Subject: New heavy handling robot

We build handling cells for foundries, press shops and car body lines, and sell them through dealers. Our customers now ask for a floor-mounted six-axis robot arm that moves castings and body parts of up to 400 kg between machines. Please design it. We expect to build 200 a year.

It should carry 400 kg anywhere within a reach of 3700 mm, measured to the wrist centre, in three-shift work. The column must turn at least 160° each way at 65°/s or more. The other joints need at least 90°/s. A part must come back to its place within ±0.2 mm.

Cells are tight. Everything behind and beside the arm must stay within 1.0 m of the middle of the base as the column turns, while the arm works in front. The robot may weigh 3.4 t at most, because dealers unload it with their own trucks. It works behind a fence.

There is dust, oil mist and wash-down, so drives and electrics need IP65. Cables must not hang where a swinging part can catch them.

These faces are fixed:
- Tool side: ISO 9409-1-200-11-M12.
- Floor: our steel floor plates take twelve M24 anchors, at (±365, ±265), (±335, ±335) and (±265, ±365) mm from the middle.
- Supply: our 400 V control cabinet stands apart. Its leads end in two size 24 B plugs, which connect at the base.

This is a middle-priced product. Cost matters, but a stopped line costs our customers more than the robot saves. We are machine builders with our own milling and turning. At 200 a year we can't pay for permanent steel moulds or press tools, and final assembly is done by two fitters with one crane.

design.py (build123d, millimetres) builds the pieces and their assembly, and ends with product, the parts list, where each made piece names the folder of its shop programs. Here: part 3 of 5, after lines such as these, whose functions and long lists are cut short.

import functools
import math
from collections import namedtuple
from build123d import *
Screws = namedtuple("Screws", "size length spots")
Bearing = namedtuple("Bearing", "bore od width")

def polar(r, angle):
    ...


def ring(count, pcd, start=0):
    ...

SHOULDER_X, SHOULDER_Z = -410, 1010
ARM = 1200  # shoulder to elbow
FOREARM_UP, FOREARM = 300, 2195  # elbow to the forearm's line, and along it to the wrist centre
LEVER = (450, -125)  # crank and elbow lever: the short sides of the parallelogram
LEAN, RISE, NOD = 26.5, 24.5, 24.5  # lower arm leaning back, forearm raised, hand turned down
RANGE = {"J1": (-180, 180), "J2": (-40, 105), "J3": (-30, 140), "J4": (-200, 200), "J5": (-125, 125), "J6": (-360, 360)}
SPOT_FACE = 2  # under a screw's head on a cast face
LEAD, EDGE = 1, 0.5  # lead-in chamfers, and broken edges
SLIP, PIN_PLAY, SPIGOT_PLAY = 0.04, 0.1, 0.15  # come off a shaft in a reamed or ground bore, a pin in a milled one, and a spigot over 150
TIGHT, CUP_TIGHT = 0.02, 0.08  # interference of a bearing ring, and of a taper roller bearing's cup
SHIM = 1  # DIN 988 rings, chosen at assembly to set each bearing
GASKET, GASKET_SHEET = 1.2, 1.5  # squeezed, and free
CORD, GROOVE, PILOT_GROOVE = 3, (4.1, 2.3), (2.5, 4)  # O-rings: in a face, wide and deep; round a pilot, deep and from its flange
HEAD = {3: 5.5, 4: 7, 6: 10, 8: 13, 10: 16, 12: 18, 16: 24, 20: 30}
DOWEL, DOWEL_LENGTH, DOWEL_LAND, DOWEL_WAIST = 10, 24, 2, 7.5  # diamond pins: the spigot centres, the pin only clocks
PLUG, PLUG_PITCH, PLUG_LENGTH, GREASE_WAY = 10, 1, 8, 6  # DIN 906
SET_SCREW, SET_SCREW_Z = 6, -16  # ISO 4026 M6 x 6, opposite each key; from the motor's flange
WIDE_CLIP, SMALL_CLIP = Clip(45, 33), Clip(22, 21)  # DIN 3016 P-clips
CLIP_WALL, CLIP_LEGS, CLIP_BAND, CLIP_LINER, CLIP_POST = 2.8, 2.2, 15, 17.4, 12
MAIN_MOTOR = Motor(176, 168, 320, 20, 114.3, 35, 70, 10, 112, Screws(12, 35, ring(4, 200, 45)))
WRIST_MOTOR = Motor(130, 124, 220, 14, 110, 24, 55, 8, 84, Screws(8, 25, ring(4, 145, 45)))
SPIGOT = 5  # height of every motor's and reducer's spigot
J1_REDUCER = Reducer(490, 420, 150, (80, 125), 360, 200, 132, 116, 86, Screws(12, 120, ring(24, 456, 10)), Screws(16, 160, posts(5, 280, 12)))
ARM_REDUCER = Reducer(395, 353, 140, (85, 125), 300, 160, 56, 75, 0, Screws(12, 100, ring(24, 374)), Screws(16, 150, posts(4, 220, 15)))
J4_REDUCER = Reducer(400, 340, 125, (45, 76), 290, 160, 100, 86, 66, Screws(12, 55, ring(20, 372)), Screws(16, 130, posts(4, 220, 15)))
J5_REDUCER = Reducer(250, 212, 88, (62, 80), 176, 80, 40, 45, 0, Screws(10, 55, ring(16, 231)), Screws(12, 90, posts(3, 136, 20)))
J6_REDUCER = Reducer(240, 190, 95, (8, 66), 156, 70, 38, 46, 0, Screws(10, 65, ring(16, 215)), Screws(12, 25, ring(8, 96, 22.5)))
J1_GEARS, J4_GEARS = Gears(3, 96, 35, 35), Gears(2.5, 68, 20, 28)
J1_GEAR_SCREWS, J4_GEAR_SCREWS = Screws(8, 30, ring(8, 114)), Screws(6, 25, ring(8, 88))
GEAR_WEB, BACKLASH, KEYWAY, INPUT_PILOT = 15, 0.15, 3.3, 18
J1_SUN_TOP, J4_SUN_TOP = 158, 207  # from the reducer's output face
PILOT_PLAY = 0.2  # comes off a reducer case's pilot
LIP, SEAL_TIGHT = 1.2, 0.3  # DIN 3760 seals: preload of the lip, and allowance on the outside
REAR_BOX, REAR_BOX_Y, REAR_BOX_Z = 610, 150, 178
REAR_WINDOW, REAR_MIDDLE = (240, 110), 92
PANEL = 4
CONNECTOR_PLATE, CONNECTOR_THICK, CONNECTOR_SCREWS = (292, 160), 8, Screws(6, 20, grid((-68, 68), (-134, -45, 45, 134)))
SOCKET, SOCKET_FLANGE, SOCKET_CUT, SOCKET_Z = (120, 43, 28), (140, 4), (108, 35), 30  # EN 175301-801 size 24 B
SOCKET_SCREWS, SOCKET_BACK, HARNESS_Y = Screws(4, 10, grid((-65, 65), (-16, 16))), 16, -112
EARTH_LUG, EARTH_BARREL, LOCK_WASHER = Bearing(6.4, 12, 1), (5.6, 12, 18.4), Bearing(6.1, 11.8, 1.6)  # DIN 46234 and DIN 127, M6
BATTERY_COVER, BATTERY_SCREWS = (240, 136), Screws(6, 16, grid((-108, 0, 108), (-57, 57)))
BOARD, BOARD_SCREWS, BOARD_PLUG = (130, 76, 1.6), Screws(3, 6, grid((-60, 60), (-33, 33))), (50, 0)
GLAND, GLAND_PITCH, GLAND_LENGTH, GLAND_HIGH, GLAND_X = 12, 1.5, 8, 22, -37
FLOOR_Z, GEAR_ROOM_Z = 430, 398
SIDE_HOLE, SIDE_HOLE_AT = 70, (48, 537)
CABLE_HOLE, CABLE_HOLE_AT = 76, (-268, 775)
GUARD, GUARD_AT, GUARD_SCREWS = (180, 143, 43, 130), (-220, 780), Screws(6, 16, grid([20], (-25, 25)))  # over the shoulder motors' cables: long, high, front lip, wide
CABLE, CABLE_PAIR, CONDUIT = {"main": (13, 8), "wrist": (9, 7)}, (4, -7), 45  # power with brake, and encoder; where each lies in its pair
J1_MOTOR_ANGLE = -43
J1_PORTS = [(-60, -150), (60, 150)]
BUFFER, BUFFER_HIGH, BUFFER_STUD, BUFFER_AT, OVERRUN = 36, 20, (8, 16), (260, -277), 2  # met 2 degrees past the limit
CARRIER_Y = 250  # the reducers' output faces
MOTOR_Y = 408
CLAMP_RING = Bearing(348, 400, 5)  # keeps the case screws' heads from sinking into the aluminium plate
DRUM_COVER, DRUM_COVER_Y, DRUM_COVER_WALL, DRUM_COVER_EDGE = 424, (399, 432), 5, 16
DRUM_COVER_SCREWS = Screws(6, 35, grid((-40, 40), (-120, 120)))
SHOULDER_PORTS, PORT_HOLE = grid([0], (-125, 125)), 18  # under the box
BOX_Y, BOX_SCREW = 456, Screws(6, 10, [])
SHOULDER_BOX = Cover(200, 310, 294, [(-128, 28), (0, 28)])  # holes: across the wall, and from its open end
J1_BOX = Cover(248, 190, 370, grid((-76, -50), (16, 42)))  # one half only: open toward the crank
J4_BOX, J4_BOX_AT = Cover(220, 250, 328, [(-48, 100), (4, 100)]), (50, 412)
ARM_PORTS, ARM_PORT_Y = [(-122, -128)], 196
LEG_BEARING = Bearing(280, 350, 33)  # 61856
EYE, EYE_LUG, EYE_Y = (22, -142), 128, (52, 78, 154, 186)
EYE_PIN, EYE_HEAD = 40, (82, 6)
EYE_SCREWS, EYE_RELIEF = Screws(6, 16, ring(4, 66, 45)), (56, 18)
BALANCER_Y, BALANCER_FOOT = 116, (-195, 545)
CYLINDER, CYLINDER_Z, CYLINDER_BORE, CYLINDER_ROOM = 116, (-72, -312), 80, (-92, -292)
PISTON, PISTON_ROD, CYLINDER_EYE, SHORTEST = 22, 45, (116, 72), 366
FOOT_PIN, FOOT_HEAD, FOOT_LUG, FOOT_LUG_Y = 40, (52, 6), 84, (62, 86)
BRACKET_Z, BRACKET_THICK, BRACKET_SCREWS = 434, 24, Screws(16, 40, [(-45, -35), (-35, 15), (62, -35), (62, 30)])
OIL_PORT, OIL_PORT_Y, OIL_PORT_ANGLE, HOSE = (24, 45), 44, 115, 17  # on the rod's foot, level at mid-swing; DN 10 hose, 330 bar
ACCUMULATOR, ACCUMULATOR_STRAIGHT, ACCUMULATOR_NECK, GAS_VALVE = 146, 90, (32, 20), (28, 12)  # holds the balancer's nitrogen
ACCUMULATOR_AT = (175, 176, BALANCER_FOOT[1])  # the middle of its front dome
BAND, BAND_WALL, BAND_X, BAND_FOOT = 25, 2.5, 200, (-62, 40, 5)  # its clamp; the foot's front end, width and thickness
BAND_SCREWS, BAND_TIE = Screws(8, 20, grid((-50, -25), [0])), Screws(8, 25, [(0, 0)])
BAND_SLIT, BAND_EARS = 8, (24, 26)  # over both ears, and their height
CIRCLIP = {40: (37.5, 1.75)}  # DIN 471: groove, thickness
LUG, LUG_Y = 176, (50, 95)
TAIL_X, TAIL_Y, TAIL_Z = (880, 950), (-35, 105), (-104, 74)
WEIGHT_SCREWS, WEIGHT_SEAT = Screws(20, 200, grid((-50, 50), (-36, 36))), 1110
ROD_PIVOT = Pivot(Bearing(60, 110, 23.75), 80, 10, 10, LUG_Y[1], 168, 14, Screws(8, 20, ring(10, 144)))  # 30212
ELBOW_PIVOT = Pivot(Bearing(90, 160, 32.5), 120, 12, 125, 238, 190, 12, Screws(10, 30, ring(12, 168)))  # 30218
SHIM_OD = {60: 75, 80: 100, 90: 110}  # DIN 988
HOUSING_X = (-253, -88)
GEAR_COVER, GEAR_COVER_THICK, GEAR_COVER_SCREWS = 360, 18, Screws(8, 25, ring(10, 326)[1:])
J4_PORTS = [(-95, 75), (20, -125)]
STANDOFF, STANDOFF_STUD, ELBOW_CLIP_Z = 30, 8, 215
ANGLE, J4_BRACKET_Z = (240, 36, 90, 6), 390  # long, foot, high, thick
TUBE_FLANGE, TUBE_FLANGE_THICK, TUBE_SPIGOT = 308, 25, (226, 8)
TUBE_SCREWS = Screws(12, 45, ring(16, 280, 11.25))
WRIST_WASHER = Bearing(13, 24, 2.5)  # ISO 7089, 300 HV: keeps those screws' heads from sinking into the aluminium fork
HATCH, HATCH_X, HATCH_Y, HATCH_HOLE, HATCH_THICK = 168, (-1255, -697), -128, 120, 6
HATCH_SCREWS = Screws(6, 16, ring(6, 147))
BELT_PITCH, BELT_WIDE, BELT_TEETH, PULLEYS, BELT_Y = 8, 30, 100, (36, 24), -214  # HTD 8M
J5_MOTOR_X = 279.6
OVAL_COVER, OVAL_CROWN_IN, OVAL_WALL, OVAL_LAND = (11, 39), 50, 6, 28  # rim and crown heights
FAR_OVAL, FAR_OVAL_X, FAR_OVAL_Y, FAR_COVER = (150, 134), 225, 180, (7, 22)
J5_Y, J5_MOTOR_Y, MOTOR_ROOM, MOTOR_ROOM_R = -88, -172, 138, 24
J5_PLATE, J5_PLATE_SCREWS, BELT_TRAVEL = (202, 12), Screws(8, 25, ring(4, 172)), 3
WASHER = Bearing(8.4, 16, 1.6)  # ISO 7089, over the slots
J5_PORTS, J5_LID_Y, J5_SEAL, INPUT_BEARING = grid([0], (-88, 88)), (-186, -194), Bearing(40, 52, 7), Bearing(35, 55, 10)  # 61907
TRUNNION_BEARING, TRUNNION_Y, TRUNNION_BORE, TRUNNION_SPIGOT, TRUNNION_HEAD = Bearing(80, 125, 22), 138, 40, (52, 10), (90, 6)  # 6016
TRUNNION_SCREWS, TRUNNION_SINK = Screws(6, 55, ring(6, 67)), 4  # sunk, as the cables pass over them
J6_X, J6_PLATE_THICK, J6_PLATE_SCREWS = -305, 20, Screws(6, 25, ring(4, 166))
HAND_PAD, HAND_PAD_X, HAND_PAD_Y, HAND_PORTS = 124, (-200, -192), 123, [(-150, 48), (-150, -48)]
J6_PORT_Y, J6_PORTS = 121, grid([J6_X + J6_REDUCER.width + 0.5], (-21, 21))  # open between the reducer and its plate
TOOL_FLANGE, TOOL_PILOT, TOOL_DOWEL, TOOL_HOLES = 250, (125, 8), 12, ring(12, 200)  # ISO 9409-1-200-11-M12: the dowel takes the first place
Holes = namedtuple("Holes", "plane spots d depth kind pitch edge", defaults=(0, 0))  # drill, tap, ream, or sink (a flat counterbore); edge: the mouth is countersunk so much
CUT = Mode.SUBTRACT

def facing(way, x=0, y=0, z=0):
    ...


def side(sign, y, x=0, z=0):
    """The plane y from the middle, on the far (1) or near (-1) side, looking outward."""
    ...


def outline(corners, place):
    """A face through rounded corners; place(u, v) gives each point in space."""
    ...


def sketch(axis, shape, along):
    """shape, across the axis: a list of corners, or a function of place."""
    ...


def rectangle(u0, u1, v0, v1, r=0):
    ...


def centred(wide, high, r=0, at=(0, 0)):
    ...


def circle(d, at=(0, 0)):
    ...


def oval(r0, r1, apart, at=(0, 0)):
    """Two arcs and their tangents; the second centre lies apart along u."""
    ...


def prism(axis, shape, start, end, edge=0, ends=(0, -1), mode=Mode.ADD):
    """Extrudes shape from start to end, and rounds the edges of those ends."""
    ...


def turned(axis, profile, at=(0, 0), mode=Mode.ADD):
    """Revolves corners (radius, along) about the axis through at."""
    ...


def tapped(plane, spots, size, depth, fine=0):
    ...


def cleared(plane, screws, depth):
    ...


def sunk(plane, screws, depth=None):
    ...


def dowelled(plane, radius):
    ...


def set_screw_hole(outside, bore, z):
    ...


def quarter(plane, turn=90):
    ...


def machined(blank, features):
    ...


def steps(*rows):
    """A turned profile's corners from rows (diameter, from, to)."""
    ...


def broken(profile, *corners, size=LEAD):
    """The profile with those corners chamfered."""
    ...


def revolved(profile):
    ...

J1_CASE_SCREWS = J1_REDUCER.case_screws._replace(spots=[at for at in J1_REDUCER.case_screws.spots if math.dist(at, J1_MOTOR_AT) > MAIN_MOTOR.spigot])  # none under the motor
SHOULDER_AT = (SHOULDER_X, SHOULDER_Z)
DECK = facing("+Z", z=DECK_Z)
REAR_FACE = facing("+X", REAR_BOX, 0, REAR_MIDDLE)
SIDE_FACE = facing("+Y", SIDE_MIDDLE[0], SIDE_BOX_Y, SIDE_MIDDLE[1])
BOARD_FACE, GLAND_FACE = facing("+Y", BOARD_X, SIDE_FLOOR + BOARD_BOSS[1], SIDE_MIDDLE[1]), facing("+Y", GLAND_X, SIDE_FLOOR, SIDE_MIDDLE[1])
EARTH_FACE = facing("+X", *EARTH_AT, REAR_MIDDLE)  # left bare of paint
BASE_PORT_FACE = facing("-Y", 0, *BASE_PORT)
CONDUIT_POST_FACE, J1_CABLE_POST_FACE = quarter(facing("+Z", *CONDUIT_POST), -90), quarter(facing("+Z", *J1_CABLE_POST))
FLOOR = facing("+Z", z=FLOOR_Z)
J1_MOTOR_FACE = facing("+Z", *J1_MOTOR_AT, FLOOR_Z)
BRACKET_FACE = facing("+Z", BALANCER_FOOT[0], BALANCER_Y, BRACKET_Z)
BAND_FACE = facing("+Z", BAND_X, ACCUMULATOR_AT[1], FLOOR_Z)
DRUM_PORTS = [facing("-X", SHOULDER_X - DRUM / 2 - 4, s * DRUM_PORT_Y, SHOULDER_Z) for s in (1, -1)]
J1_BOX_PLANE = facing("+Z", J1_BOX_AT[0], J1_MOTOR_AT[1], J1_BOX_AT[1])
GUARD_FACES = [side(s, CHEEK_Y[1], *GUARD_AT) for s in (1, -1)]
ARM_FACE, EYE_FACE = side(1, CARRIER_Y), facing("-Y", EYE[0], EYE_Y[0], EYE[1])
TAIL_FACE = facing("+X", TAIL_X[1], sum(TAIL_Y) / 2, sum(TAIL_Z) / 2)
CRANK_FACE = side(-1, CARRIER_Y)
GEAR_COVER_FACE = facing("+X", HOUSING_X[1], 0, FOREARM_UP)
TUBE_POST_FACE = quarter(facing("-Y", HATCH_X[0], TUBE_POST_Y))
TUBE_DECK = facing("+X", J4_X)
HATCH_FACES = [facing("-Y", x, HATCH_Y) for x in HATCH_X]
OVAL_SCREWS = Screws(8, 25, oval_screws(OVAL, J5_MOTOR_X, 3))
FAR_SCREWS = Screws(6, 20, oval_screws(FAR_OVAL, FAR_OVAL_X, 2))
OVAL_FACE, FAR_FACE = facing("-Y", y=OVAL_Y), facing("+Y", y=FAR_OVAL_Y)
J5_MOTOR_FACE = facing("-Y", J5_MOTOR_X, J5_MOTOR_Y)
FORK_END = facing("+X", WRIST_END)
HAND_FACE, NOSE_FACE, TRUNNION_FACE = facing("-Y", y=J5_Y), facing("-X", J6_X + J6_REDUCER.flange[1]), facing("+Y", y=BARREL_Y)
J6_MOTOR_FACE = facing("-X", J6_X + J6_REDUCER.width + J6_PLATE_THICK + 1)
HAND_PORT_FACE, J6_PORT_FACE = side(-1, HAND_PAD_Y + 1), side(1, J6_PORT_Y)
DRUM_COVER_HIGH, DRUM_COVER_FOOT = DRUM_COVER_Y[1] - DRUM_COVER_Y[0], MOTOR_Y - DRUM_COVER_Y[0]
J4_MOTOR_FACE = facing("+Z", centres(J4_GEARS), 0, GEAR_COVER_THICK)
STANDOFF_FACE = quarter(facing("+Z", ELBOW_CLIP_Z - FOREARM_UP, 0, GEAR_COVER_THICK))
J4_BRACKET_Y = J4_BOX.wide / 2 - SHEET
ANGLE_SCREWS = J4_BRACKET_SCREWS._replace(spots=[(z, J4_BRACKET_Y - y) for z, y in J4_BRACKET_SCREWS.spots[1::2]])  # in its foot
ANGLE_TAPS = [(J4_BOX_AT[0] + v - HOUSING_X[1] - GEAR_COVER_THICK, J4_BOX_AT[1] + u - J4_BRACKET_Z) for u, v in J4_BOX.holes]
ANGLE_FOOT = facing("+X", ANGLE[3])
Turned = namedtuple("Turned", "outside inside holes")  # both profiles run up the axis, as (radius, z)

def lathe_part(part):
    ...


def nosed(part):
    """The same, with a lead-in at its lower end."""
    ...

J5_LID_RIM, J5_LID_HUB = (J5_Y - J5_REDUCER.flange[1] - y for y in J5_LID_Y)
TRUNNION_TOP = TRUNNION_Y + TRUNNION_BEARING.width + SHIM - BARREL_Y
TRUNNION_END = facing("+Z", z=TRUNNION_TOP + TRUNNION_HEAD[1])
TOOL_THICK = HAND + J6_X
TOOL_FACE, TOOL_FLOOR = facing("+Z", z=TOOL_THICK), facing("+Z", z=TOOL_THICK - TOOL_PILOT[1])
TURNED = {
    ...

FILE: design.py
    "J6 motor plate": nosed(Turned([*steps((J6_REDUCER.pilot - SPIGOT_PLAY, 0, J6_PLATE_THICK - LEAD)), ((J6_REDUCER.pilot - SPIGOT_PLAY) / 2 - LEAD, J6_PLATE_THICK)],
                                   [*steps((50, 0, J6_PLATE_THICK - SPIGOT - 1), (WRIST_MOTOR.spigot, J6_PLATE_THICK - SPIGOT - 1, J6_PLATE_THICK - LEAD)), (WRIST_MOTOR.spigot / 2 + LEAD, J6_PLATE_THICK)],
                                   [sunk(facing("-Z"), J6_PLATE_SCREWS), cleared(facing("-Z"), J6_PLATE_SCREWS, J6_PLATE_THICK + 1), tapped(facing("-Z"), WRIST_MOTOR.screws.spots, 8, J6_PLATE_THICK + 1)])),
    "trunnion": nosed(Turned(broken(steps((TRUNNION_SPIGOT[0] - PIN_PLAY, -TRUNNION_SPIGOT[1], 0), (TRUNNION_BEARING.bore + TIGHT, 0, TRUNNION_TOP), (TRUNNION_HEAD[0], TRUNNION_TOP, TRUNNION_TOP + TRUNNION_HEAD[1])), 2),
                             [*steps((TRUNNION_BORE, -TRUNNION_SPIGOT[1], TRUNNION_TOP + TRUNNION_HEAD[1] - 4)), (TRUNNION_BORE / 2 + 4, TRUNNION_TOP + TRUNNION_HEAD[1])],
                             [sunk(TRUNNION_END, TRUNNION_SCREWS, TRUNNION_SINK), cleared(TRUNNION_END, TRUNNION_SCREWS, TRUNNION_END.origin.Z + 1)])),
    "tool flange": nosed(Turned([*steps((TOOL_FLANGE, 0, TOOL_THICK - 3)), (TOOL_FLANGE / 2 - 3, TOOL_THICK)],
                                [(J6_REDUCER.spigot / 2 + LEAD, 0), *steps((J6_REDUCER.spigot, LEAD, SPIGOT + 1), (40, SPIGOT + 1, TOOL_FLOOR.origin.Z), (TOOL_PILOT[0], TOOL_FLOOR.origin.Z, TOOL_THICK - LEAD)), (TOOL_PILOT[0] / 2 + LEAD, TOOL_THICK)],
                                [sunk(TOOL_FLOOR, J6_REDUCER.out_screws), cleared(TOOL_FLOOR, J6_REDUCER.out_screws, TOOL_FLOOR.origin.Z + 1), tapped(TOOL_FACE, TOOL_HOLES[1:], 12, TOOL_THICK + 1),
                                 Holes(TOOL_FACE, TOOL_HOLES[:1], TOOL_DOWEL, 14, "ream"), Holes(TOOL_FLOOR, [(math.hypot(*J6_REDUCER.out_screws.spots[0]), 0)], DOWEL, TOOL_FLOOR.origin.Z + 1, "ream")])),
}


def make_elbow_pin():
    return lathe_part(TURNED["elbow pin"])


def make_rod_pin():
    return lathe_part(TURNED["rod pin"])


def make_eye_pin():
    return lathe_part(TURNED["eye pin"])


def make_foot_pin():
    return lathe_part(TURNED["foot pin"])


def make_j1_sleeve():
    return lathe_part(TURNED["J1 sleeve"])


def make_j4_sleeve():
    return lathe_part(TURNED["J4 sleeve"])


def make_j5_lid():
    return lathe_part(TURNED["J5 lid"])


def make_j6_motor_plate():
    return lathe_part(TURNED["J6 motor plate"])


def make_trunnion():
    return lathe_part(TURNED["trunnion"])


def make_tool_flange():
    return lathe_part(TURNED["tool flange"])


def tooth_gaps(gears, teeth):
    """The gaps of an involute wheel, 20 degrees; a tooth stands on +x."""
    pitch = gears.module * teeth / 2
    base, root, tip = pitch * math.cos(math.radians(20)), pitch - 1.25 * gears.module, pitch + 1.1 * gears.module

    def involute(r):
        angle = math.acos(min(base / r, 1))
        return math.degrees(math.tan(angle) - angle)
    radii = [max(base, root) + (tip - max(base, root)) * k / 4 for k in range(5)]
    flank = [(r, 90 / teeth + math.degrees(BACKLASH / 4 / pitch) - involute(pitch) + involute(r)) for r in radii]
    gaps = []
    for k in range(teeth):
        left, right = ([Vector(*polar(r, 360 * (k + 0.5) / teeth + s * a)) for r, a in flank] for s in (1, -1))
        floor = [p * (root / radii[0]) for p in (left[0], right[0])] if base > root else []
        way = [left[0], *floor, right[0]]
        gaps.append(Face(Wire([Edge.make_spline(left), Edge.make_spline(right), Edge.make_line(left[-1], right[-1]), *(Edge.make_line(a, b) for a, b in zip(way, way[1:]))])))
    return gaps


def keyway(motor, low, high, mode=CUT):
    prism("Z", rectangle(0, motor.shaft / 2 + KEYWAY, -motor.key / 2, motor.key / 2), low, high, mode=mode)


def gear(name, gears, teeth, motor=None):
    (_, low), (_, high) = TURNED[name].outside[:2]
    with BuildPart() as wheel:
        add(lathe_part(TURNED[name]))
        add([Solid.extrude(gap.moved(Pos(0, 0, low)), (0, 0, high - low)) for gap in tooth_gaps(gears, teeth)], mode=CUT)
        if motor:
            keyway(motor, low, 0)
    return wheel.part


def make_j1_centre_gear():
    return gear("J1 centre gear", J1_GEARS, J1_GEARS.wheel)


def make_j4_centre_gear():
    return gear("J4 centre gear", J4_GEARS, J4_GEARS.wheel)


def make_j1_pinion():
    return gear("J1 pinion", J1_GEARS, J1_GEARS.pinion, MAIN_MOTOR)


def make_j4_pinion():
    return gear("J4 pinion", J4_GEARS, J4_GEARS.pinion, WRIST_MOTOR)


# ---------------------------------------------------------------- bought: motors
# z = 0 on the flange, the shaft toward -z, the plugs toward +x.

def motor_stack(motor):
    """Where the stator, the brake and the encoder end."""
    return round(0.66 * motor.length), round(0.84 * motor.length), motor.length


def octagon(across):
    return [polar(across / 2 / math.cos(math.pi / 8), 22.5 + 45 * k) for k in range(8)]


def motor_plugs(motor):
    """The mouths of the power and the encoder plug."""
    _, brake, end = motor_stack(motor)
    return [Vector(motor.cap / 2 + 8, s * motor.cap / 6, (brake + end) / 2) for s in (1, -1)]


def o_ring_groove(radius):
    turned("Z", rectangle(radius - GROOVE[0] / 2, radius + GROOVE[0] / 2, 0, GROOVE[1]), mode=CUT)


def motor_ring_radius(motor):
    return round(motor.spigot / 2 + 4.5) - 0.5


def motor_stator(motor):
    end = motor_stack(motor)[0]
    with BuildPart() as stator:
        prism("Z", centred(motor.square, motor.square, round(motor.square / 7)), 0, motor.flange)
        prism("Z", octagon(motor.body), motor.flange, end)
        turned("Z", broken([(0, -SPIGOT), *steps((motor.spigot - PIN_PLAY, -SPIGOT, 0)), (0, 0)], 1))
        turned("Z", [(0, -SPIGOT), *steps((motor.shaft + 5.1, -SPIGOT, 30), (motor.body / 2 + 2, 30, end - 20), (motor.shaft - 4.9, end - 20, end)), (0, end)], mode=CUT)
        o_ring_groove(motor_ring_radius(motor))
    return machined(stator.part, [cleared(facing("+Z", z=motor.flange), motor.screws, motor.flange)])


def motor_rotor(motor):
    stator, brake, end = motor_stack(motor)
    thin = motor.shaft - 5
    with BuildPart() as rotor:
        turned("Z", broken([(0, -motor.shaft_length), *steps((motor.shaft - SLIP, -motor.shaft_length, -SPIGOT - 1), (motor.shaft + 5, -SPIGOT - 1, 30.1), (motor.body / 2, 30.1, stator - 20.1), (thin, stator - 20.1, stator + 6),
                                                            (0.7 * motor.body, stator + 6, stator + 12), (thin, stator + 12, brake + 6), (motor.cap / 2, brake + 6, brake + 9)), (0, brake + 9)], 1))
        prism("Z", rectangle(0, motor.shaft / 2 + KEYWAY - 0.3, -motor.key / 2, motor.key / 2), 4 - motor.shaft_length, -12)  # DIN 6885, h9 in the hub's JS9
    return rotor.part


def motor_brake(motor):
    stator, brake, _ = motor_stack(motor)
    with BuildPart() as housing:
        prism("Z", octagon(motor.body), stator, brake)
        turned("Z", [(0, stator), *steps((motor.shaft - 4, stator, stator + 5.8), (0.7 * motor.body + 4, stator + 5.8, stator + 12.2), (motor.shaft - 4, stator + 12.2, brake)), (0, brake)], mode=CUT)
    return housing.part


def motor_encoder(motor):
    _, brake, end = motor_stack(motor)
    with BuildPart() as cap:
        prism("Z", centred(motor.cap, motor.cap, 12), brake, end, edge=4, ends=[-1])
        for mouth in motor_plugs(motor):
            prism("X", circle(motor.cap / 4, (mouth.Y, mouth.Z)), 0, mouth.X)
        prism("Z", circle(motor.cap / 2 + 4), brake, brake + 12, mode=CUT)
    return cap.part


# ---------------------------------------------------------------- bought: cycloidal reducers
# z = 0 on the output face, the motor toward +z. The discs are drawn clear of the pins, and the spur stage without teeth

LOBES, RING_PIN, ECCENTRIC, OUTPUT_FLANGE, SEAL_Z = 39, 8, 1.5, 16, 7


def reducer_stack(reducer):
    """Where the front bearing ends, the rear one begins, and the carrier ends."""
    bearing, top = round(0.14 * reducer.width), reducer.width - reducer.out_screws.size - 2
    return OUTPUT_FLANGE + bearing, top - bearing - 2, top


def case_ring_radius(reducer):
    return reducer.pilot / 2 - PILOT_GROOVE[0] + CORD / 2


def case_ring_z(reducer):
    return reducer.flange[1] + PILOT_GROOVE[1]


def reducer_case(reducer, screwed="through"):
    front, rear, _ = reducer_stack(reducer)
    (f0, f1), inner, pilot = reducer.flange, reducer.carrier / 2 + 10, reducer.pilot - PILOT_PLAY
    with BuildPart() as case:
        turned("Z", broken([(inner, 6), *steps((pilot, 6, f0), (reducer.od, f0, f1), (pilot, f1, reducer.width)), (inner, reducer.width)], 1, 6))
        turned("Z", centred(2 * PILOT_GROOVE[0], GROOVE[0], at=(reducer.pilot / 2, case_ring_z(reducer))), mode=CUT)
        with Locations((0, 0, (front + rear) / 2)), PolarLocations(inner, LOBES + 1):
            Cylinder(RING_PIN / 2, rear - front)
    screws, top = reducer.case_screws, facing("+Z", z=f1)
    holes = {"through": [cleared(top, screws, f1 - f0)], "sunk": [cleared(top, screws, f1 - f0), sunk(facing("-Z", z=f0), screws)], "tapped": [Holes(top, screws.spots, screws.size, f1 - f0, "drill")]}
    return machined(case.part, holes[screwed])


def carrier_posts(reducer, low, high, more=0, mode=Mode.ADD):
    screws = reducer.out_screws
    r = math.hypot(*screws.spots[0])
    spread = 20 if reducer is J6_REDUCER else 60 - math.degrees(math.atan2(*screws.spots[0][::-1])) + math.degrees((screws.size + more) / r)
    section = outline(rectangle(r - screws.size + 3 - more, r + screws.size - 3 + more, low, high), lambda u, z: Vector(u, 0, z))
    add([Solid.revolve(section, 2 * spread, Axis.Z).rotate(Axis.Z, post - spread) for post in (60, 180, 300)], mode=mode)


def crank_size(reducer):
    return round(reducer.carrier / 12)


def o_ring_radius(reducer):
    return round(math.hypot(*reducer.out_screws.spots[0])) + reducer.out_screws.size + CORD / 2


def reducer_carrier(reducer):
    front, rear, top = reducer_stack(reducer)
    journal, screws = reducer.carrier - 16, reducer.out_screws
    with BuildPart() as carrier:
        turned("Z", broken([(0, -SPIGOT), *steps((reducer.spigot - SPIGOT_PLAY, -SPIGOT, 0), (reducer.carrier, 0, OUTPUT_FLANGE), (journal, OUTPUT_FLANGE, front)), (0, front)], 1))
        turned("Z", [(0, rear), *steps((journal, rear, top - 2), (journal + 8, top - 2, top)), (0, top)])
        carrier_posts(reducer, front, rear)
        prism("Z", circle(reducer.input + (0.1 if reducer.bore else 6)), rear, top, mode=CUT)
        prism("Z", circle(reducer.bore or INPUT_PILOT + 0.1), -SPIGOT if reducer.bore else front - 10, front, mode=CUT)
        for at in ring(3, 2 * reducer.crank):
            prism("Z", circle(crank_size(reducer), at), front - 10, top, mode=CUT)
        o_ring_groove(o_ring_radius(reducer))
    face = facing("-Z")
    holes = Holes(face, screws.spots, screws.size, 20, "drill") if reducer is J6_REDUCER else cleared(face, screws, top)
    return machined(carrier.part, [holes, dowelled(face, math.hypot(*screws.spots[0]))._replace(depth=DOWEL_LENGTH / 2)])


def reducer_discs(reducer):
    """Two lobed discs on three crankshafts, each with its planet wheel."""
    front, rear, top = reducer_stack(reducer)
    tip, middle = reducer.carrier / 2 + 10 - RING_PIN / 2 - ECCENTRIC - 0.7, (front + rear - 4) / 2
    with BuildPart() as discs:
        for s, low, high in ((1, front + 1, middle - 0.5), (-1, middle + 0.5, rear - 5)):
            rim = [Vector(*polar(tip - 2 * ECCENTRIC * (k % 2), 180 * k / LOBES + 90 * (1 - s)), low) + Vector(s * ECCENTRIC, 0, 0) for k in range(2 * LOBES)]
            extrude(Face(Wire(Edge.make_spline(rim, periodic=True))), amount=high - low, dir=(0, 0, 1))
        carrier_posts(reducer, front, rear, 2 * ECCENTRIC, CUT)
        prism("Z", circle(reducer.input + 6), front, rear, mode=CUT)
        for at in ring(3, 2 * reducer.crank):
            turned("Z", [(0, front - 10), *steps((crank_size(reducer), front - 10, top + 1), (2 * reducer.crank - reducer.input - 0.4, top + 1, reducer.width - 3)), (0, reducer.width - 3)], at)
    return discs.part


def reducer_bearing(reducer):
    """One of the two angular-contact main bearings."""
    inner, outer, wide = reducer.carrier / 2 - 7.95, reducer.carrier / 2 + 10, reducer_stack(reducer)[0] - OUTPUT_FLANGE - 0.1
    return revolved([(inner, 0), (inner + 6, 0), (inner + 6, 2), (outer - 6, 2), (outer - 6, 0), (outer, 0), (outer, wide), (outer - 6, wide), (outer - 6, wide - 2), (inner + 6, wide - 2), (inner + 6, wide), (inner, wide)])


def reducer_seal(reducer):
    return lip_seal(Bearing(reducer.carrier, reducer.carrier + 20, 8))


def input_gear(reducer, motor, motor_face):
    """Keyed on the motor's shaft, and held by a set screw; its nose runs in the carrier."""
    front, top, end = reducer_stack(reducer)[0], motor_face - SPIGOT - 1, motor_face - motor.shaft_length - 2
    with BuildPart() as shaft:
        turned("Z", broken([(0, front - 9), *steps((INPUT_PILOT, front - 9, end - 5), (reducer.input, end - 5, top)), *steps((motor.shaft, top, end)), (0, end)], 1))
        keyway(motor, end, top)
    return machined(shaft.part, [set_screw_hole(reducer.input, motor.shaft, motor_face + SET_SCREW_Z)])


def make_j5_input_shaft():
    front, shoulder, end = reducer_stack(J5_REDUCER)[0], J5_Y - J5_LID_Y[1] - INPUT_BEARING.width, J5_Y - BELT_Y + PULLEY_WIDE / 2
    with BuildPart() as shaft:
        turned("Z", broken([(0, front - 9.9), *steps((INPUT_PILOT, front - 9.9, 60), (J5_REDUCER.input, 60, shoulder), (INPUT_BEARING.bore + TIGHT, shoulder, end - PULLEY_WIDE), (WRIST_MOTOR.shaft - SLIP, end - PULLEY_WIDE, end)), (0, end)], 8))
        prism("Z", rectangle(0, WRIST_MOTOR.shaft / 2 + KEYWAY - 0.3, -WRIST_MOTOR.key / 2, WRIST_MOTOR.key / 2), end - 30, end - 3)
    return shaft.part


def input_sleeve(reducer, top, screws):
    front, rear, _ = reducer_stack(reducer)
    sleeve = revolved([*steps((reducer.input, front + 0.1, rear - 4), (reducer.input + 6, rear - 4, rear - 0.1), (reducer.input, rear - 0.1, top)), *steps((reducer.bore, top, front + 0.1))])
    return machined(sleeve, [Holes(facing("+Z", z=top), screws.spots, screws.size, screws.length - GEAR_WEB + 4, "drill")])


# ---------------------------------------------------------------- bought: bearings, seals, belt and balancer

@functools.cache
def lip_seal(seal):
    r0, r1, w = seal.bore / 2, (seal.od + SEAL_TIGHT) / 2, seal.width
    return revolved([(r0 + 1, 0), (r1, 0), (r1, w), (r1 - 2, w), (r1 - 2, 2.5), (r0 + 3.5, 2.5), (r0 + 3.5, w - 1), (r0 + 1, w - 1), (r0 - LIP, w - 2.5), (r0 - LIP, w - 3.5), (r0 + 1, w - 5)])


def pivot_seal(pivot):
    return Bearing(pivot.shoulder, pivot.bearing.od, pivot.seal)


@functools.cache
def o_ring(radius):
    with BuildPart() as cord:
        Torus(radius, CORD / 2)
    return cord.part

@functools.cache
def ball_ring(bearing, outer):
    """The outer ring, or the inner ring with its row of balls."""
    section, middle = (bearing.od - bearing.bore) / 2, (bearing.od + bearing.bore) / 4
    r0, r1 = (middle + 0.2 * section, bearing.od / 2) if outer else (bearing.bore / 2, middle - 0.2 * section)
    with BuildPart() as race:
        turned("Z", broken(rectangle(r0, r1, 0, bearing.width), *((1, 2) if outer else (0, 3)), size=0.6))
        with Locations((0, 0, bearing.width / 2)):
            Torus(middle, 0.28 * section + 0.04 * outer, mode=CUT if outer else Mode.ADD)
    return race.part


@functools.cache
def taper_ring(bearing, outer):
    """The cup, or the cone with its rollers; the cup's back is z = 0."""
    r0, r1, t = bearing.bore / 2, bearing.od / 2, bearing.width
    small, slope = r0 + 0.62 * (r1 - r0), math.tan(math.radians(15))
    if outer:
        return revolved([(small, 0), (r1, 0), (r1, 0.8 * t), (small + 0.8 * t * slope, 0.8 * t)])
    race = [(small + z * slope - 0.04, z) for z in (0.12 * t, 0.78 * t)]
    return revolved([(r0, 0.08 * t), (r0 + 5, 0.08 * t), *race, (r0 + 0.45 * (r1 - r0), 0.86 * t), (r0 + 0.45 * (r1 - r0), t), (r0, t)])


BELT_TOOTH, BELT_LAND, BELT_BACK = [(0.96, 3.17), (1.77, 2.61), (2.37, 1.56), (2.9, 0)], 0.69, 1.55  # half a tooth; inside and outside the pitch line
PULLEY_WIDE = BELT_WIDE + 4
PULLEY_R = [teeth * BELT_PITCH / (2 * math.pi) for teeth in PULLEYS]
BELT_SLANT = math.asin((PULLEY_R[0] - PULLEY_R[1]) / J5_MOTOR_X)
BELT_RUN = J5_MOTOR_X * math.cos(BELT_SLANT)
BELT_WRAPS = [(2 * BELT_RUN + PULLEY_R[1] * (math.pi - 2 * BELT_SLANT), BELT_SLANT - math.pi / 2), (BELT_RUN, math.pi / 2 - BELT_SLANT)]  # where it runs onto each pulley: length, angle
PULLEY_TURN = [math.degrees(angle - (BELT_PITCH / 2 - start) / r) for (start, angle), r in zip(BELT_WRAPS, PULLEY_R)]


def belt_point(s, out):
    """The point s along the belt, clockwise from the top of the large pulley, and out from its pitch line."""
    (r0, r1), a = PULLEY_R, BELT_SLANT
    if s < BELT_RUN:
        return (r0 + out) * math.sin(a) + s * math.cos(a), (r0 + out) * math.cos(a) - s * math.sin(a)
    if s < BELT_WRAPS[0][0] - BELT_RUN:
        x, y = polar(r1 + out, math.degrees(BELT_WRAPS[1][1] - (s - BELT_RUN) / r1))
        return J5_MOTOR_X + x, y
    if s < BELT_WRAPS[0][0]:
        x, y = belt_point(BELT_WRAPS[0][0] - s, out)
        return x, -y
    return polar(r0 + out, math.degrees(BELT_WRAPS[0][1] - (s - BELT_WRAPS[0][0]) / r0))


def make_belt():
    half = [(u, -BELT_LAND - depth) for u, depth in BELT_TOOTH]
    with BuildPart() as belt:
        prism("Z", oval(PULLEY_R[0] + BELT_BACK, PULLEY_R[1] + BELT_BACK, J5_MOTOR_X), -BELT_WIDE / 2, BELT_WIDE / 2)
        teeth = [belt_point((k + 0.5) * BELT_PITCH + u, out) for k in range(BELT_TEETH) for u, out in [(-u, out) for u, out in half[::-1]] + half]
        prism("Z", teeth, -BELT_WIDE / 2, BELT_WIDE / 2, mode=CUT)
    return belt.part


def pulley(teeth, flanged):
    """The large one has no flanges, so the slackened belt slides off it."""
    r, face = teeth * BELT_PITCH / (2 * math.pi) - BELT_LAND - 0.08, BELT_WIDE / 2 + 0.5 if flanged else PULLEY_WIDE / 2
    groove = [(r + 1, 3.3), (r - 1.7, 2.6), (r - 3.4, 1.3), (r - 3.4, -1.3), (r - 1.7, -2.6), (r + 1, -3.3)]
    with BuildPart() as wheel:
        prism("Z", circle(2 * r), -face, face)
        add([Solid.extrude(sketch("Z", groove, -face), (0, 0, 2 * face)).rotate(Axis.Z, 360 * k / teeth) for k in range(teeth)], mode=CUT)
        for s in (1, -1) if flanged else ():
            prism("Z", circle(round(2 * r + 7)), s * face, s * PULLEY_WIDE / 2)
        prism("Z", circle(WRIST_MOTOR.shaft), -PULLEY_WIDE, PULLEY_WIDE, mode=CUT)
        keyway(WRIST_MOTOR, -PULLEY_WIDE, PULLEY_WIDE)
    return machined(wheel.part, [set_screw_hole(2 * r, WRIST_MOTOR.shaft, 0)])


def make_balancer_cylinder():
    """z = 0 on its eye."""
    top, bottom = CYLINDER_Z
    with BuildPart() as cylinder:
        turned("Z", [(0, top), (CYLINDER / 2, top, 24), (CYLINDER / 2, bottom, 10), *steps((PISTON_ROD + 0.1, bottom, CYLINDER_ROOM[1]), (CYLINDER_BORE, *CYLINDER_ROOM[::-1])), (0, CYLINDER_ROOM[0])])
        prism("Z", circle(CYLINDER_EYE[1] - 10), top - 1, -EYE_PIN / 2 - 5)
        prism("Y", circle(CYLINDER_EYE[0]), -CYLINDER_EYE[1] / 2, CYLINDER_EYE[1] / 2, edge=4)
        prism("Y", circle(EYE_PIN + SLIP), -CYLINDER, CYLINDER, mode=CUT)
    return cylinder.part


OIL_PORT_ON = Pos(0, OIL_PORT_Y, 0) * Rot(0, OIL_PORT_ANGLE, 0)  # the oil's way through the hollow rod isn't drawn


def make_balancer_rod():
    """z = 0 on its foot pin."""
    end = SHORTEST + CYLINDER_ROOM[0]
    with BuildPart() as rod:
        turned("Z", [(0, 0), *steps((PISTON_ROD, 0, end - PISTON), (CYLINDER_BORE - 0.1, end - PISTON, end)), (0, end)])
        prism("Y", circle(FOOT_PIN + 30), 0.5 - FOOT_LUG_Y[0], FOOT_LUG_Y[0] - 0.5)
        with Locations(OIL_PORT_ON):
            Cylinder(OIL_PORT[0] / 2, OIL_PORT[1], align=(Align.CENTER, Align.CENTER, Align.MIN))
        prism("Y", circle(FOOT_PIN + SLIP), -CYLINDER, CYLINDER, mode=CUT)
    return rod.part


def make_accumulator():
    """x = 0 in the middle of its front dome."""
    r = ACCUMULATOR / 2
    with BuildPart() as vessel:
        turned("X", [(0, -r), (r, -r, r - 10), (r, ACCUMULATOR_STRAIGHT + r, r - 10), (0, ACCUMULATOR_STRAIGHT + r)])
        prism("X", hexagon(ACCUMULATOR_NECK[0]), 0, -r - ACCUMULATOR_NECK[1])
        prism("X", circle(GAS_VALVE[0]), 0, ACCUMULATOR_STRAIGHT + r + GAS_VALVE[1], edge=2, ends=[-1])
    return vessel.part


BAND_HIGH = ACCUMULATOR_AT[2] - FLOOR_Z
BAND_EAR = side(-1, BAND_EARS[0] / 2, z=BAND_HIGH + (ACCUMULATOR + BAND_EARS[1]) / 2 + BAND_WALL)


def make_accumulator_clamp():
    """z = 0 on the turret's floor; a screw across the two ears draws the band shut."""
    (front, wide, thick), high, top = BAND_FOOT, BAND_HIGH, BAND_EAR.origin.Z + BAND_EARS[1] / 2
    with BuildPart() as clamp:
        prism("Z", rectangle(front, BAND / 2, -wide / 2, wide / 2), 0, thick)
        prism("X", rectangle(-wide / 2, wide / 2, 0, high), -BAND / 2, BAND / 2)
        prism("X", rectangle(-wide / 2 + thick, wide / 2 - thick, thick, high), -BAND, BAND, mode=CUT)
        prism("X", circle(ACCUMULATOR + 2 * BAND_WALL, (0, high)), -BAND / 2, BAND / 2)
        prism("X", rectangle(-BAND_EARS[0] / 2, BAND_EARS[0] / 2, high, top), -BAND / 2, BAND / 2)
        prism("X", rectangle(-BAND_SLIT / 2, BAND_SLIT / 2, high, top), -BAND, BAND, mode=CUT)
        prism("X", circle(ACCUMULATOR, (0, high)), -BAND, BAND, mode=CUT)
    return machined(clamp.part, [cleared(facing("+Z", z=thick), BAND_SCREWS, thick + 1), cleared(BAND_EAR, BAND_TIE, BAND_EARS[0] / 2), tapped(BAND_EAR, BAND_TIE.spots, BAND_TIE.size, BAND_EARS[0] + 1)])


# ---------------------------------------------------------------- bought: small parts

def hexagon(across):
    return [polar(across / math.sqrt(3), 60 * k) for k in range(6)]


def hex_socket(across, top, deep):
    prism("Z", hexagon(across), top, top - deep, mode=CUT)


@functools.cache
def cap_screw(size, length):  # ISO 4762
    with BuildPart() as screw:
        turned("Z", broken([(0, -length), *steps((size, -length, 0), (HEAD[size], 0, size)), (0, size)], 1, 4, size=size / 12))
        hex_socket({3: 2.5, 4: 3, 6: 5, 8: 6, 10: 8, 12: 10, 16: 14, 20: 17}[size], size, 0.55 * size)
    return screw.part


@functools.cache
def button_screw(size, length):  # ISO 7380
    with BuildPart() as screw:
        turned("Z", [(0, -length), *steps((size, -length, 0), (1.75 * size, 0, 0.08 * size)), (0.72 * size, 0.36 * size), (0.45 * size, 0.55 * size), (0, 0.55 * size)])
        hex_socket(2 * size / 3, 0.55 * size, 0.35 * size)
    return screw.part


def make_set_screw():  # ISO 4026
    with BuildPart() as screw:
        turned("Z", broken([(0, -SET_SCREW), *steps((SET_SCREW, -SET_SCREW, 0)), (0, 0)], 1, size=SET_SCREW / 10))
        hex_socket(3, 0, 2.4)
    return screw.part


BARREL_Z = EARTH_BARREL[0] / 2 + 0.1


def make_earth_lug():
    barrel, start, end = EARTH_BARREL
    with BuildPart() as lug:
        prism("Z", oval(EARTH_LUG.od / 2, 2, start), 0, EARTH_LUG.width)
        prism("X", circle(barrel, (0, BARREL_Z)), start, end)
        prism("X", circle(barrel - 2 * EARTH_LUG.width, (0, BARREL_Z)), start, end, mode=CUT)
        prism("Z", circle(EARTH_LUG.bore), 0, EARTH_LUG.width, mode=CUT)
    return lug.part


@functools.cache
def washer(size):
    return revolved(rectangle(size.bore / 2, size.od / 2, 0, size.width))


def shim(bearing):  # DIN 988
    return washer(Bearing(bearing.bore + PIN_PLAY, SHIM_OD[bearing.bore], SHIM))


@functools.cache
def dowel_pin(d, length):  # ISO 2338
    return revolved(broken([(0, 0), *steps((d, 0, length)), (0, length)], 1, 2, size=d / 10))


def make_dowel():
    """A diamond pin: the shank toward +z, the head toward -z, with its two lands on y."""
    half, r = DOWEL_LENGTH / 2, (DOWEL - SLIP) / 2
    flanks = [(DOWEL_WAIST / 2, 0), (DOWEL_LAND / 2, r), (DOWEL, r), (DOWEL, -r), (DOWEL_LAND / 2, -r)]
    with BuildPart() as pin:
        add(Pos(0, 0, -half) * dowel_pin(DOWEL - SLIP, DOWEL_LENGTH))
        for s in (1, -1):
            prism("Z", [(s * u, v) for u, v in flanks], -half, 0, mode=CUT)
    return pin.part


def make_grease_plug():
    with BuildPart() as plug:
        prism("Z", circle(PLUG), -PLUG_LENGTH, 0)
        hex_socket(5, 0, 4)
    return plug.part


def circlip(d):  # DIN 471
    groove, thick = CIRCLIP[d]
    with BuildPart() as clip:
        turned("Z", rectangle(groove / 2, d / 2 + 4, 0, thick))
        prism("Z", rectangle(0, d, -2, 2), 0, thick, mode=CUT)
    return clip.part


def make_buffer():
    return revolved([(0, -BUFFER_STUD[1]), *steps((BUFFER_STUD[0], -BUFFER_STUD[1], 0)), (BUFFER / 2, 0), (BUFFER / 2, BUFFER_HIGH, 5), (0, BUFFER_HIGH)])


def make_hole_plug():
    return revolved([(0, -3), (SIDE_HOLE / 2 - 3, -3), (SIDE_HOLE / 2 - 3, -14), *steps((SIDE_HOLE + 0.3, -14, 0), (SIDE_HOLE + 4, 0, 1.5)), (0, 1.5)])


def make_grommet():
    """A split bush that grips both cables of a shoulder motor."""
    with BuildPart() as bush:
        prism("Z", circle(CABLE_HOLE + 0.3), -12, 0)
        for d, u in zip(CABLE["main"], CABLE_PAIR):
            prism("Z", circle(d, (u, 0)), -12, 0, mode=CUT)
    return bush.part


def make_socket():
    long, wide, high = SOCKET
    with BuildPart() as socket:
        prism("Z", centred(SOCKET_FLANGE[0], wide, 4), 0, SOCKET_FLANGE[1])
        prism("Z", centred(long, wide, 4), SOCKET_FLANGE[1], high)
        prism("Z", centred(SOCKET_CUT[0] - 2, SOCKET_CUT[1] - 2, 3), -SOCKET_BACK, 0)
        prism("Z", centred(*SOCKET_CUT, 2), 12, high, mode=CUT)
    return machined(socket.part, [cleared(facing("+Z", z=SOCKET_FLANGE[1]), SOCKET_SCREWS, SOCKET_FLANGE[1])])


def make_gland():
    with BuildPart() as gland:
        turned("Z", [(0, -GLAND_LENGTH), *steps((GLAND, -GLAND_LENGTH, 5.5), (16.7, 5.5, 17)), (GLAND / 2, GLAND_HIGH), (0, GLAND_HIGH)])
        prism("Z", hexagon(15), 0, 3.5)
        prism("Z", circle(6.5), -GLAND_LENGTH, GLAND_HIGH, mode=CUT)
    return gland.part


@functools.cache
def p_clip(clip):
    """z = 0 under its legs; the cables run along y."""
    middle = (0, clip.bore / 2 + CLIP_WALL)
    with BuildPart() as band:
        prism("Y", circle(clip.bore + 2 * CLIP_WALL, middle), -CLIP_LINER / 2, CLIP_LINER / 2)
        prism("Z", rectangle(-3, clip.screw + CLIP_BAND / 2, -CLIP_BAND / 2, CLIP_BAND / 2, 3), 0, CLIP_LEGS)
        prism("Y", circle(clip.bore, middle), -CLIP_LINER, CLIP_LINER, mode=CUT)
        prism("Z", circle(6.4, (clip.screw, 0)), 0, CLIP_LEGS, mode=CUT)
    return band.part


def make_standoff():
    with BuildPart() as standoff:
        prism("Z", hexagon(10), 0, STANDOFF)
        prism("Z", circle(6), -STANDOFF_STUD, 0)
        prism("Z", circle(6), STANDOFF - 12, STANDOFF, mode=CUT)
    return standoff.part

# ---------------------------------------------------------------- where everything sits

def on(frame, plane, z=0, turn=0):
    return frame * plane.location * Pos(0, 0, z) * Rot(0, 0, turn)


def up(place, z):
    return place * Pos(0, 0, z)


def flipped(place, z=0):
    return place * Pos(0, 0, z) * Rot(180, 0, 0)


SIDES = (1, -1)  # far, near
WORLD, HALF_TURN = Location(), Rot(0, 0, 180)
ARM_FRAME = Pos(SHOULDER_X, 0, SHOULDER_Z) * Rot(0, LEAN, 0)
CRANK_FRAME = Pos(SHOULDER_X, 0, SHOULDER_Z) * Rot(0, RISE, 0)
ROD_FRAME = CRANK_FRAME * Pos(LEVER[0], 0, LEVER[1]) * Rot(0, LEAN - RISE, 0)
ELBOW_FRAME = ARM_FRAME * Pos(0, 0, ARM) * Rot(0, RISE - LEAN, 0)
TUBE_FRAME = ELBOW_FRAME * Pos(0, 0, FOREARM_UP)
FORK_FRAME = TUBE_FRAME * Pos(-FOREARM, 0, 0)
HAND_FRAME = FORK_FRAME * Rot(0, -NOD, 0)

PLATE_ON, BATTERY_ON = on(WORLD, REAR_FACE, GASKET), on(WORLD, SIDE_FACE, GASKET)
SOCKETS_ON = [PLATE_ON * Pos(s * SOCKET_Z, 0, CONNECTOR_THICK) * Rot(0, 0, 90) for s in SIDES]
HARNESS_ON = Pos(REAR_BOX + GASKET, HARNESS_Y, REAR_MIDDLE) * HALF_TURN
BOARD_ON, EARTH_ON = BOARD_FACE.location, quarter(EARTH_FACE).location
DRUM_COVERS_ON = [side(s, DRUM_COVER_Y[0], *SHOULDER_AT).location for s in SIDES]
SHOULDER_BOXES_ON = [side(s, BOX_Y, *SHOULDER_AT).location for s in SIDES]
J4_BOX_ON = on(ELBOW_FRAME, facing("+X", J4_BOX_AT[0], 0, J4_BOX_AT[1]), turn=90)
J4_BRACKETS_ON = [ELBOW_FRAME * Pos(HOUSING_X[1] + GEAR_COVER_THICK, s * J4_BRACKET_Y, J4_BRACKET_Z) * Rot(90 - 90 * s, 0, 0) for s in SIDES]
GEAR_COVER_ON = on(ELBOW_FRAME, GEAR_COVER_FACE)  # it and the J6 motor plate lie on liquid gasket, which isn't drawn
HATCHES_ON = [on(TUBE_FRAME, face, GASKET) for face in HATCH_FACES]
OVAL_ON, FAR_ON = on(FORK_FRAME, OVAL_FACE, GASKET), on(FORK_FRAME, FAR_FACE, GASKET)
UNDER = -(GASKET + GASKET_SHEET) / 2  # a gasket, from its cover

CASE = {"J1": DECK.location, "J2": side(1, CARRIER_Y, *SHOULDER_AT).location, "J3": side(-1, CARRIER_Y, *SHOULDER_AT).location,
        "J4": on(TUBE_FRAME, TUBE_DECK), "J5": on(FORK_FRAME, HAND_FACE), "J6": on(HAND_FRAME, facing("+X", J6_X))}
CARRIER = CASE | {"J2": on(ARM_FRAME, ARM_FACE), "J3": on(CRANK_FRAME, CRANK_FACE), "J5": on(HAND_FRAME, HAND_FACE)}
REDUCER = {"J1": J1_REDUCER, "J2": ARM_REDUCER, "J3": ARM_REDUCER, "J4": J4_REDUCER, "J5": J5_REDUCER, "J6": J6_REDUCER}
STATOR = {"J1": J1_MOTOR_FACE.location, "J2": on(WORLD, side(1, MOTOR_Y, *SHOULDER_AT), turn=90), "J3": on(WORLD, side(-1, MOTOR_Y, *SHOULDER_AT), turn=-90),
          "J4": on(GEAR_COVER_ON, J4_MOTOR_FACE, turn=180), "J5": on(FORK_FRAME, facing("+Y", J5_MOTOR_X, J5_MOTOR_Y)), "J6": on(HAND_FRAME, facing("+X", J6_MOTOR_FACE.origin.X), turn=-90)}
ROTOR = STATOR | {joint: STATOR[joint] * Rot(0, 0, turn) for joint, turn in (("J1", J1_MOTOR_ANGLE), ("J4", 180 / J4_GEARS.pinion), ("J5", -PULLEY_TURN[1]))}
MAIN, SHOULDERS, WRIST = ("J1", "J2", "J3"), ("J2", "J3"), ("J4", "J5", "J6")
MOTOR = {joint: MAIN_MOTOR if joint in MAIN else WRIST_MOTOR for joint in RANGE}
J1_SUN, J4_SUN, J5_INPUT = CASE["J1"] * Rot(0, 0, J1_MOTOR_ANGLE), CASE["J4"], CASE["J5"] * Rot(0, 0, PULLEY_TURN[0])
BELT_ON = on(FORK_FRAME, facing("-Y", y=BELT_Y))
PULLEYS_ON = [BELT_ON * Pos(x, 0) * Rot(0, 0, turn) for x, turn in zip((0, J5_MOTOR_X), PULLEY_TURN)]
J5_LID_ON, J5_PLATE_ON = up(CASE["J5"], J5_REDUCER.flange[1]), on(FORK_FRAME, J5_MOTOR_FACE)
J6_PLATE_ON, TOOL_ON = up(CASE["J6"], J6_REDUCER.width + 1), flipped(CASE["J6"])
J6_MOTOR_Z = J6_MOTOR_FACE.origin.X - J6_X
TRUNNION_ON = on(HAND_FRAME, TRUNNION_FACE)  # it, the J5 case and the wrist's flange lie on liquid gasket, which isn't drawn
TRUNNION_SEAL_ON = on(FORK_FRAME, facing("-Y", y=TRUNNION_Y - 1))
WRIST_FLANGE_ON = flipped(on(FORK_FRAME, FORK_END), -TUBE_FLANGE_THICK)
J1_BEARING_ON, J4_BEARING_ON = Pos(0, 0, GEAR_ROOM_Z), up(GEAR_COVER_ON, -1)
LEG_BEARING_ON = on(ARM_FRAME, side(-1, CARRIER_Y - LEG_BEARING.width))
J5_SEAL_ON = flipped(J5_LID_ON, J5_LID_HUB - INPUT_BEARING.width)
J5_BEARING_ON, TRUNNION_BEARING_ON = up(J5_LID_ON, J5_LID_HUB - INPUT_BEARING.width), on(FORK_FRAME, facing("+Y", y=TRUNNION_Y))

ELBOW_PINS_ON = [on(ARM_FRAME, side(s, ELBOW_PIVOT.face, z=ARM)) for s in SIDES]
ELBOW_CUPS_ON = [on(ELBOW_FRAME, side(s, ELBOW_PIVOT.floor)) for s in SIDES]
ROD_PINS_ON = [on(frame, side(s, LUG_Y[1], *LEVER)) for frame in (CRANK_FRAME, ELBOW_FRAME) for s in SIDES]
ROD_CUPS_ON = [on(ROD_FRAME, side(s, ROD_PIVOT.floor, z=z)) for z in (0, ARM) for s in SIDES]

FOOT_AT, EYE_AT = Vector(BALANCER_FOOT[0], BALANCER_Y, BALANCER_FOOT[1]), (ARM_FRAME * Pos(EYE[0], BALANCER_Y, EYE[1])).position
BALANCER_TILT = Rot(0, math.degrees(math.atan2(EYE_AT.X - FOOT_AT.X, EYE_AT.Z - FOOT_AT.Z)), 0)
EYE_PIN_ON = on(ARM_FRAME, EYE_FACE)
FOOT_PIN_ON = facing("-Y", FOOT_AT.X, BALANCER_Y - FOOT_LUG_Y[1], FOOT_AT.Z).location

PORTS = {  # body, plane and spots: each reducer's grease inlet and outlet
    "J1": ("turret", FLOOR.location, J1_PORTS), **{joint: ("turret", up(CASE[joint], MOTOR_Y - CARRIER_Y), SHOULDER_PORTS) for joint in SHOULDERS},
    "J4": ("elbow", up(GEAR_COVER_ON, GEAR_COVER_THICK), J4_PORTS), "J5": ("forearm", up(J5_LID_ON, J5_LID_RIM), J5_PORTS), "J6": ("hand", on(HAND_FRAME, J6_PORT_FACE), J6_PORTS),
    # The outer plugs: their passages end outside the bought reducers, and only show a leak
    "base": ("base", BASE_PORT_FACE.location, [(0, 0)]), **{f"{joint} drum": ("turret", port.location, [(0, 0)]) for joint, port in zip(SHOULDERS, DRUM_PORTS)},
    "arm": ("lower arm", on(ARM_FRAME, facing("-Y", y=ARM_PORT_Y)), ARM_PORTS), "hand": ("hand", on(HAND_FRAME, HAND_PORT_FACE), HAND_PORTS),
}
PLUGS = [(name, body, place * Pos(*at)) for name, (body, place, spots) in PORTS.items() for at in spots]

STANDOFF_ON = on(GEAR_COVER_ON, STANDOFF_FACE) * Pos(WIDE_CLIP.screw, 0)
CLIPS = {  # body, size and place; the cables twist between one and the next
    "base": ("base", WIDE_CLIP, on(HARNESS_ON, side(-1, ANGLE[3], ANGLE_TAPS[1][0], ANGLE_TAPS[1][1] - WIDE_CLIP.screw), turn=90)),
    "conduit foot": ("turret", WIDE_CLIP, CONDUIT_POST_FACE.location), "conduit head": ("elbow", WIDE_CLIP, on(GEAR_COVER_ON, STANDOFF_FACE, STANDOFF)),
    "J1": ("turret", SMALL_CLIP, J1_CABLE_POST_FACE.location), "forearm": ("forearm", SMALL_CLIP, on(TUBE_FRAME, TUBE_POST_FACE)),
}
CLIP_WASHERS_ON = [place * Pos(clip.screw, 0, CLIP_LEGS) for _, clip, place in CLIPS.values()]


def set_screw_on(wheel, motor, z):
    return wheel * Pos(SLIP / 2 - motor.shaft / 2 - SET_SCREW, 0, z) * Rot(0, -90, 0)


SET_SCREWS = {f"{joint} rotor": set_screw_on(ROTOR[joint], MOTOR[joint], SET_SCREW_Z) for joint in RANGE if joint != "J5"} | {
    body: set_screw_on(place, WRIST_MOTOR, 0) for body, place in zip(("J5 input", "J5 rotor"), PULLEYS_ON)}


def box_screws(place, box, hand=1):
    return [place * Pos(box.wide / 2, hand * u, v) * Rot(0, 90, 0) for u, v in box.holes]


def spread(screws, place, z=0):
    return [place * Pos(u, v, z) for u, v in screws.spots]


def carrier_screws(joint):
    return spread(REDUCER[joint].out_screws, CARRIER[joint], reducer_stack(REDUCER[joint])[2])


def motor_screws(joint):
    return spread(MOTOR[joint].screws, STATOR[joint], MOTOR[joint].flange)


EARTH_SCREW, CLIP_SCREW = Screws(6, 12, [(0, 0)]), Screws(6, 10, [])
# The cap screws of joints and drives are class 12.9. All screws are tightened to torque with thread locker, which also seals the holes that are tapped right through.
SCREWS = {  # name: size, and the sets that go in together, each with its body
    "Connector plate screw": (CONNECTOR_SCREWS, [("base", spread(CONNECTOR_SCREWS, PLATE_ON, CONNECTOR_THICK))]),
    "Socket screw": (SOCKET_SCREWS, [("base", [at for place in SOCKETS_ON for at in spread(SOCKET_SCREWS, place, SOCKET_FLANGE[1])])]),
    "Earth screw": (EARTH_SCREW, [("base", spread(EARTH_SCREW, EARTH_ON, EARTH_LUG.width + LOCK_WASHER.width))]),
    "Battery cover screw": (BATTERY_SCREWS, [("base", spread(BATTERY_SCREWS, BATTERY_ON, PANEL))]),
    "Board screw": (BOARD_SCREWS, [("base", spread(BOARD_SCREWS, BOARD_ON, BOARD[2]))]),
    "J1 carrier screw": (J1_REDUCER.out_screws, [("base", carrier_screws("J1"))]),
    "J1 gear screw": (J1_GEAR_SCREWS, [("J1 sun", spread(J1_GEAR_SCREWS, J1_SUN, J1_SUN_TOP + GEAR_WEB))]),
    "J1 case screw": (J1_CASE_SCREWS, [("turret", spread(J1_CASE_SCREWS, FLOOR.location, -J1_CASE_SCREWS.size - 1))]),
    "Main motor screw": (MAIN_MOTOR.screws, [("turret", motor_screws(joint)) for joint in MAIN]),
    "Bracket screw": (BRACKET_SCREWS, [("turret", spread(BRACKET_SCREWS, BRACKET_FACE.location, BRACKET_THICK - SPOT_FACE))]),
    "Accumulator screw": (BAND_SCREWS, [("turret", spread(BAND_SCREWS, BAND_FACE.location, BAND_FOOT[2]))]),
    "Band screw": (BAND_TIE, [("turret", spread(BAND_TIE, on(BAND_FACE.location, BAND_EAR)))]),
    "Eye pin screw": (EYE_SCREWS, [("lower arm", spread(EYE_SCREWS, EYE_PIN_ON, EYE_HEAD[1]))]),
    "Shoulder carrier screw": (ARM_REDUCER.out_screws, [("lower arm", carrier_screws("J2")), ("crank", carrier_screws("J3"))]),
    "Shoulder case screw": (ARM_REDUCER.case_screws, [("turret", spread(ARM_REDUCER.case_screws, CASE[joint], MOTOR_Y - CARRIER_Y + CLAMP_RING.width)) for joint in SHOULDERS]),
    "Drum cover screw": (DRUM_COVER_SCREWS, [("turret", spread(DRUM_COVER_SCREWS, place, DRUM_COVER_HIGH - SPOT_FACE)) for place in DRUM_COVERS_ON]),
    "Guard screw": (GUARD_SCREWS, [("turret", spread(GUARD_SCREWS, face.location, PANEL)) for face in GUARD_FACES]),
    "Box screw": (BOX_SCREW, [("turret", box_screws(J1_BOX_PLANE.location, J1_BOX)), *[("turret", box_screws(place * turn, SHOULDER_BOX)) for place in SHOULDER_BOXES_ON for turn in (WORLD, HALF_TURN)],
                              ("elbow", box_screws(J4_BOX_ON, J4_BOX, -1)), ("elbow", box_screws(J4_BOX_ON * HALF_TURN, J4_BOX))]),
    "Counterweight screw": (WEIGHT_SCREWS, [("crank", spread(WEIGHT_SCREWS, on(CRANK_FRAME, TAIL_FACE), WEIGHT_SEAT - TAIL_X[1]))]),
    "Elbow pin screw": (ELBOW_PIVOT.screws, [("lower arm", spread(ELBOW_PIVOT.screws, place, ELBOW_PIVOT.thick)) for place in ELBOW_PINS_ON]),
    "Rod pin screw": (ROD_PIVOT.screws, [(body, spread(ROD_PIVOT.screws, place, ROD_PIVOT.thick - ROD_PIVOT.screws.size)) for body, place in zip(("crank", "crank", "elbow", "elbow"), ROD_PINS_ON)]),
    "J4 case screw": (J4_REDUCER.case_screws, [("elbow", spread(J4_REDUCER.case_screws, flipped(CASE["J4"], J4_REDUCER.flange[0])))]),
    "J4 carrier screw": (J4_REDUCER.out_screws, [("forearm", carrier_screws("J4"))]),
    "J4 gear screw": (J4_GEAR_SCREWS, [("J4 sun", spread(J4_GEAR_SCREWS, J4_SUN, J4_SUN_TOP + GEAR_WEB))]),
    "Gear cover screw": (GEAR_COVER_SCREWS, [("elbow", spread(GEAR_COVER_SCREWS, GEAR_COVER_ON, GEAR_COVER_THICK - GEAR_COVER_SCREWS.size - 1))]),
    "Wrist motor screw": (WRIST_MOTOR.screws, [(body, motor_screws(joint)) for body, joint in zip(("elbow", "forearm", "hand"), WRIST)]),
    "Angle screw": (ANGLE_SCREWS, [("elbow", [at for place in J4_BRACKETS_ON for at in spread(ANGLE_SCREWS, on(place, ANGLE_FOOT))]), ("base", spread(ANGLE_SCREWS, on(HARNESS_ON, ANGLE_FOOT)))]),
    "Clip screw": (CLIP_SCREW, [(body, [up(place, LOCK_WASHER.width)]) for (body, _, _), place in zip(CLIPS.values(), CLIP_WASHERS_ON)]),
    "Hatch screw": (HATCH_SCREWS, [("forearm", [at for place in HATCHES_ON for at in spread(HATCH_SCREWS, place, HATCH_THICK)])]),
    "Wrist screw": (TUBE_SCREWS, [("forearm", spread(TUBE_SCREWS, WRIST_FLANGE_ON, WRIST_WASHER.width))]),
    "J5 carrier screw": (J5_REDUCER.out_screws, [("hand", carrier_screws("J5"))]),
    "J5 case screw": (J5_REDUCER.case_screws, [("forearm", spread(J5_REDUCER.case_screws, J5_LID_ON, J5_LID_RIM))]),
    "J5 plate screw": (J5_PLATE_SCREWS, [("forearm", spread(J5_PLATE_SCREWS, J5_PLATE_ON, J5_PLATE[1] + WASHER.width))]),
    "Trunnion screw": (TRUNNION_SCREWS, [("hand", spread(TRUNNION_SCREWS, TRUNNION_ON, TRUNNION_END.origin.Z - TRUNNION_SINK))]),
    "Oval cover screw": (OVAL_SCREWS, [("forearm", spread(OVAL_SCREWS, OVAL_ON, OVAL_COVER[0]))]),
    "Far cover screw": (FAR_SCREWS, [("forearm", spread(FAR_SCREWS, FAR_ON, FAR_COVER[0]))]),
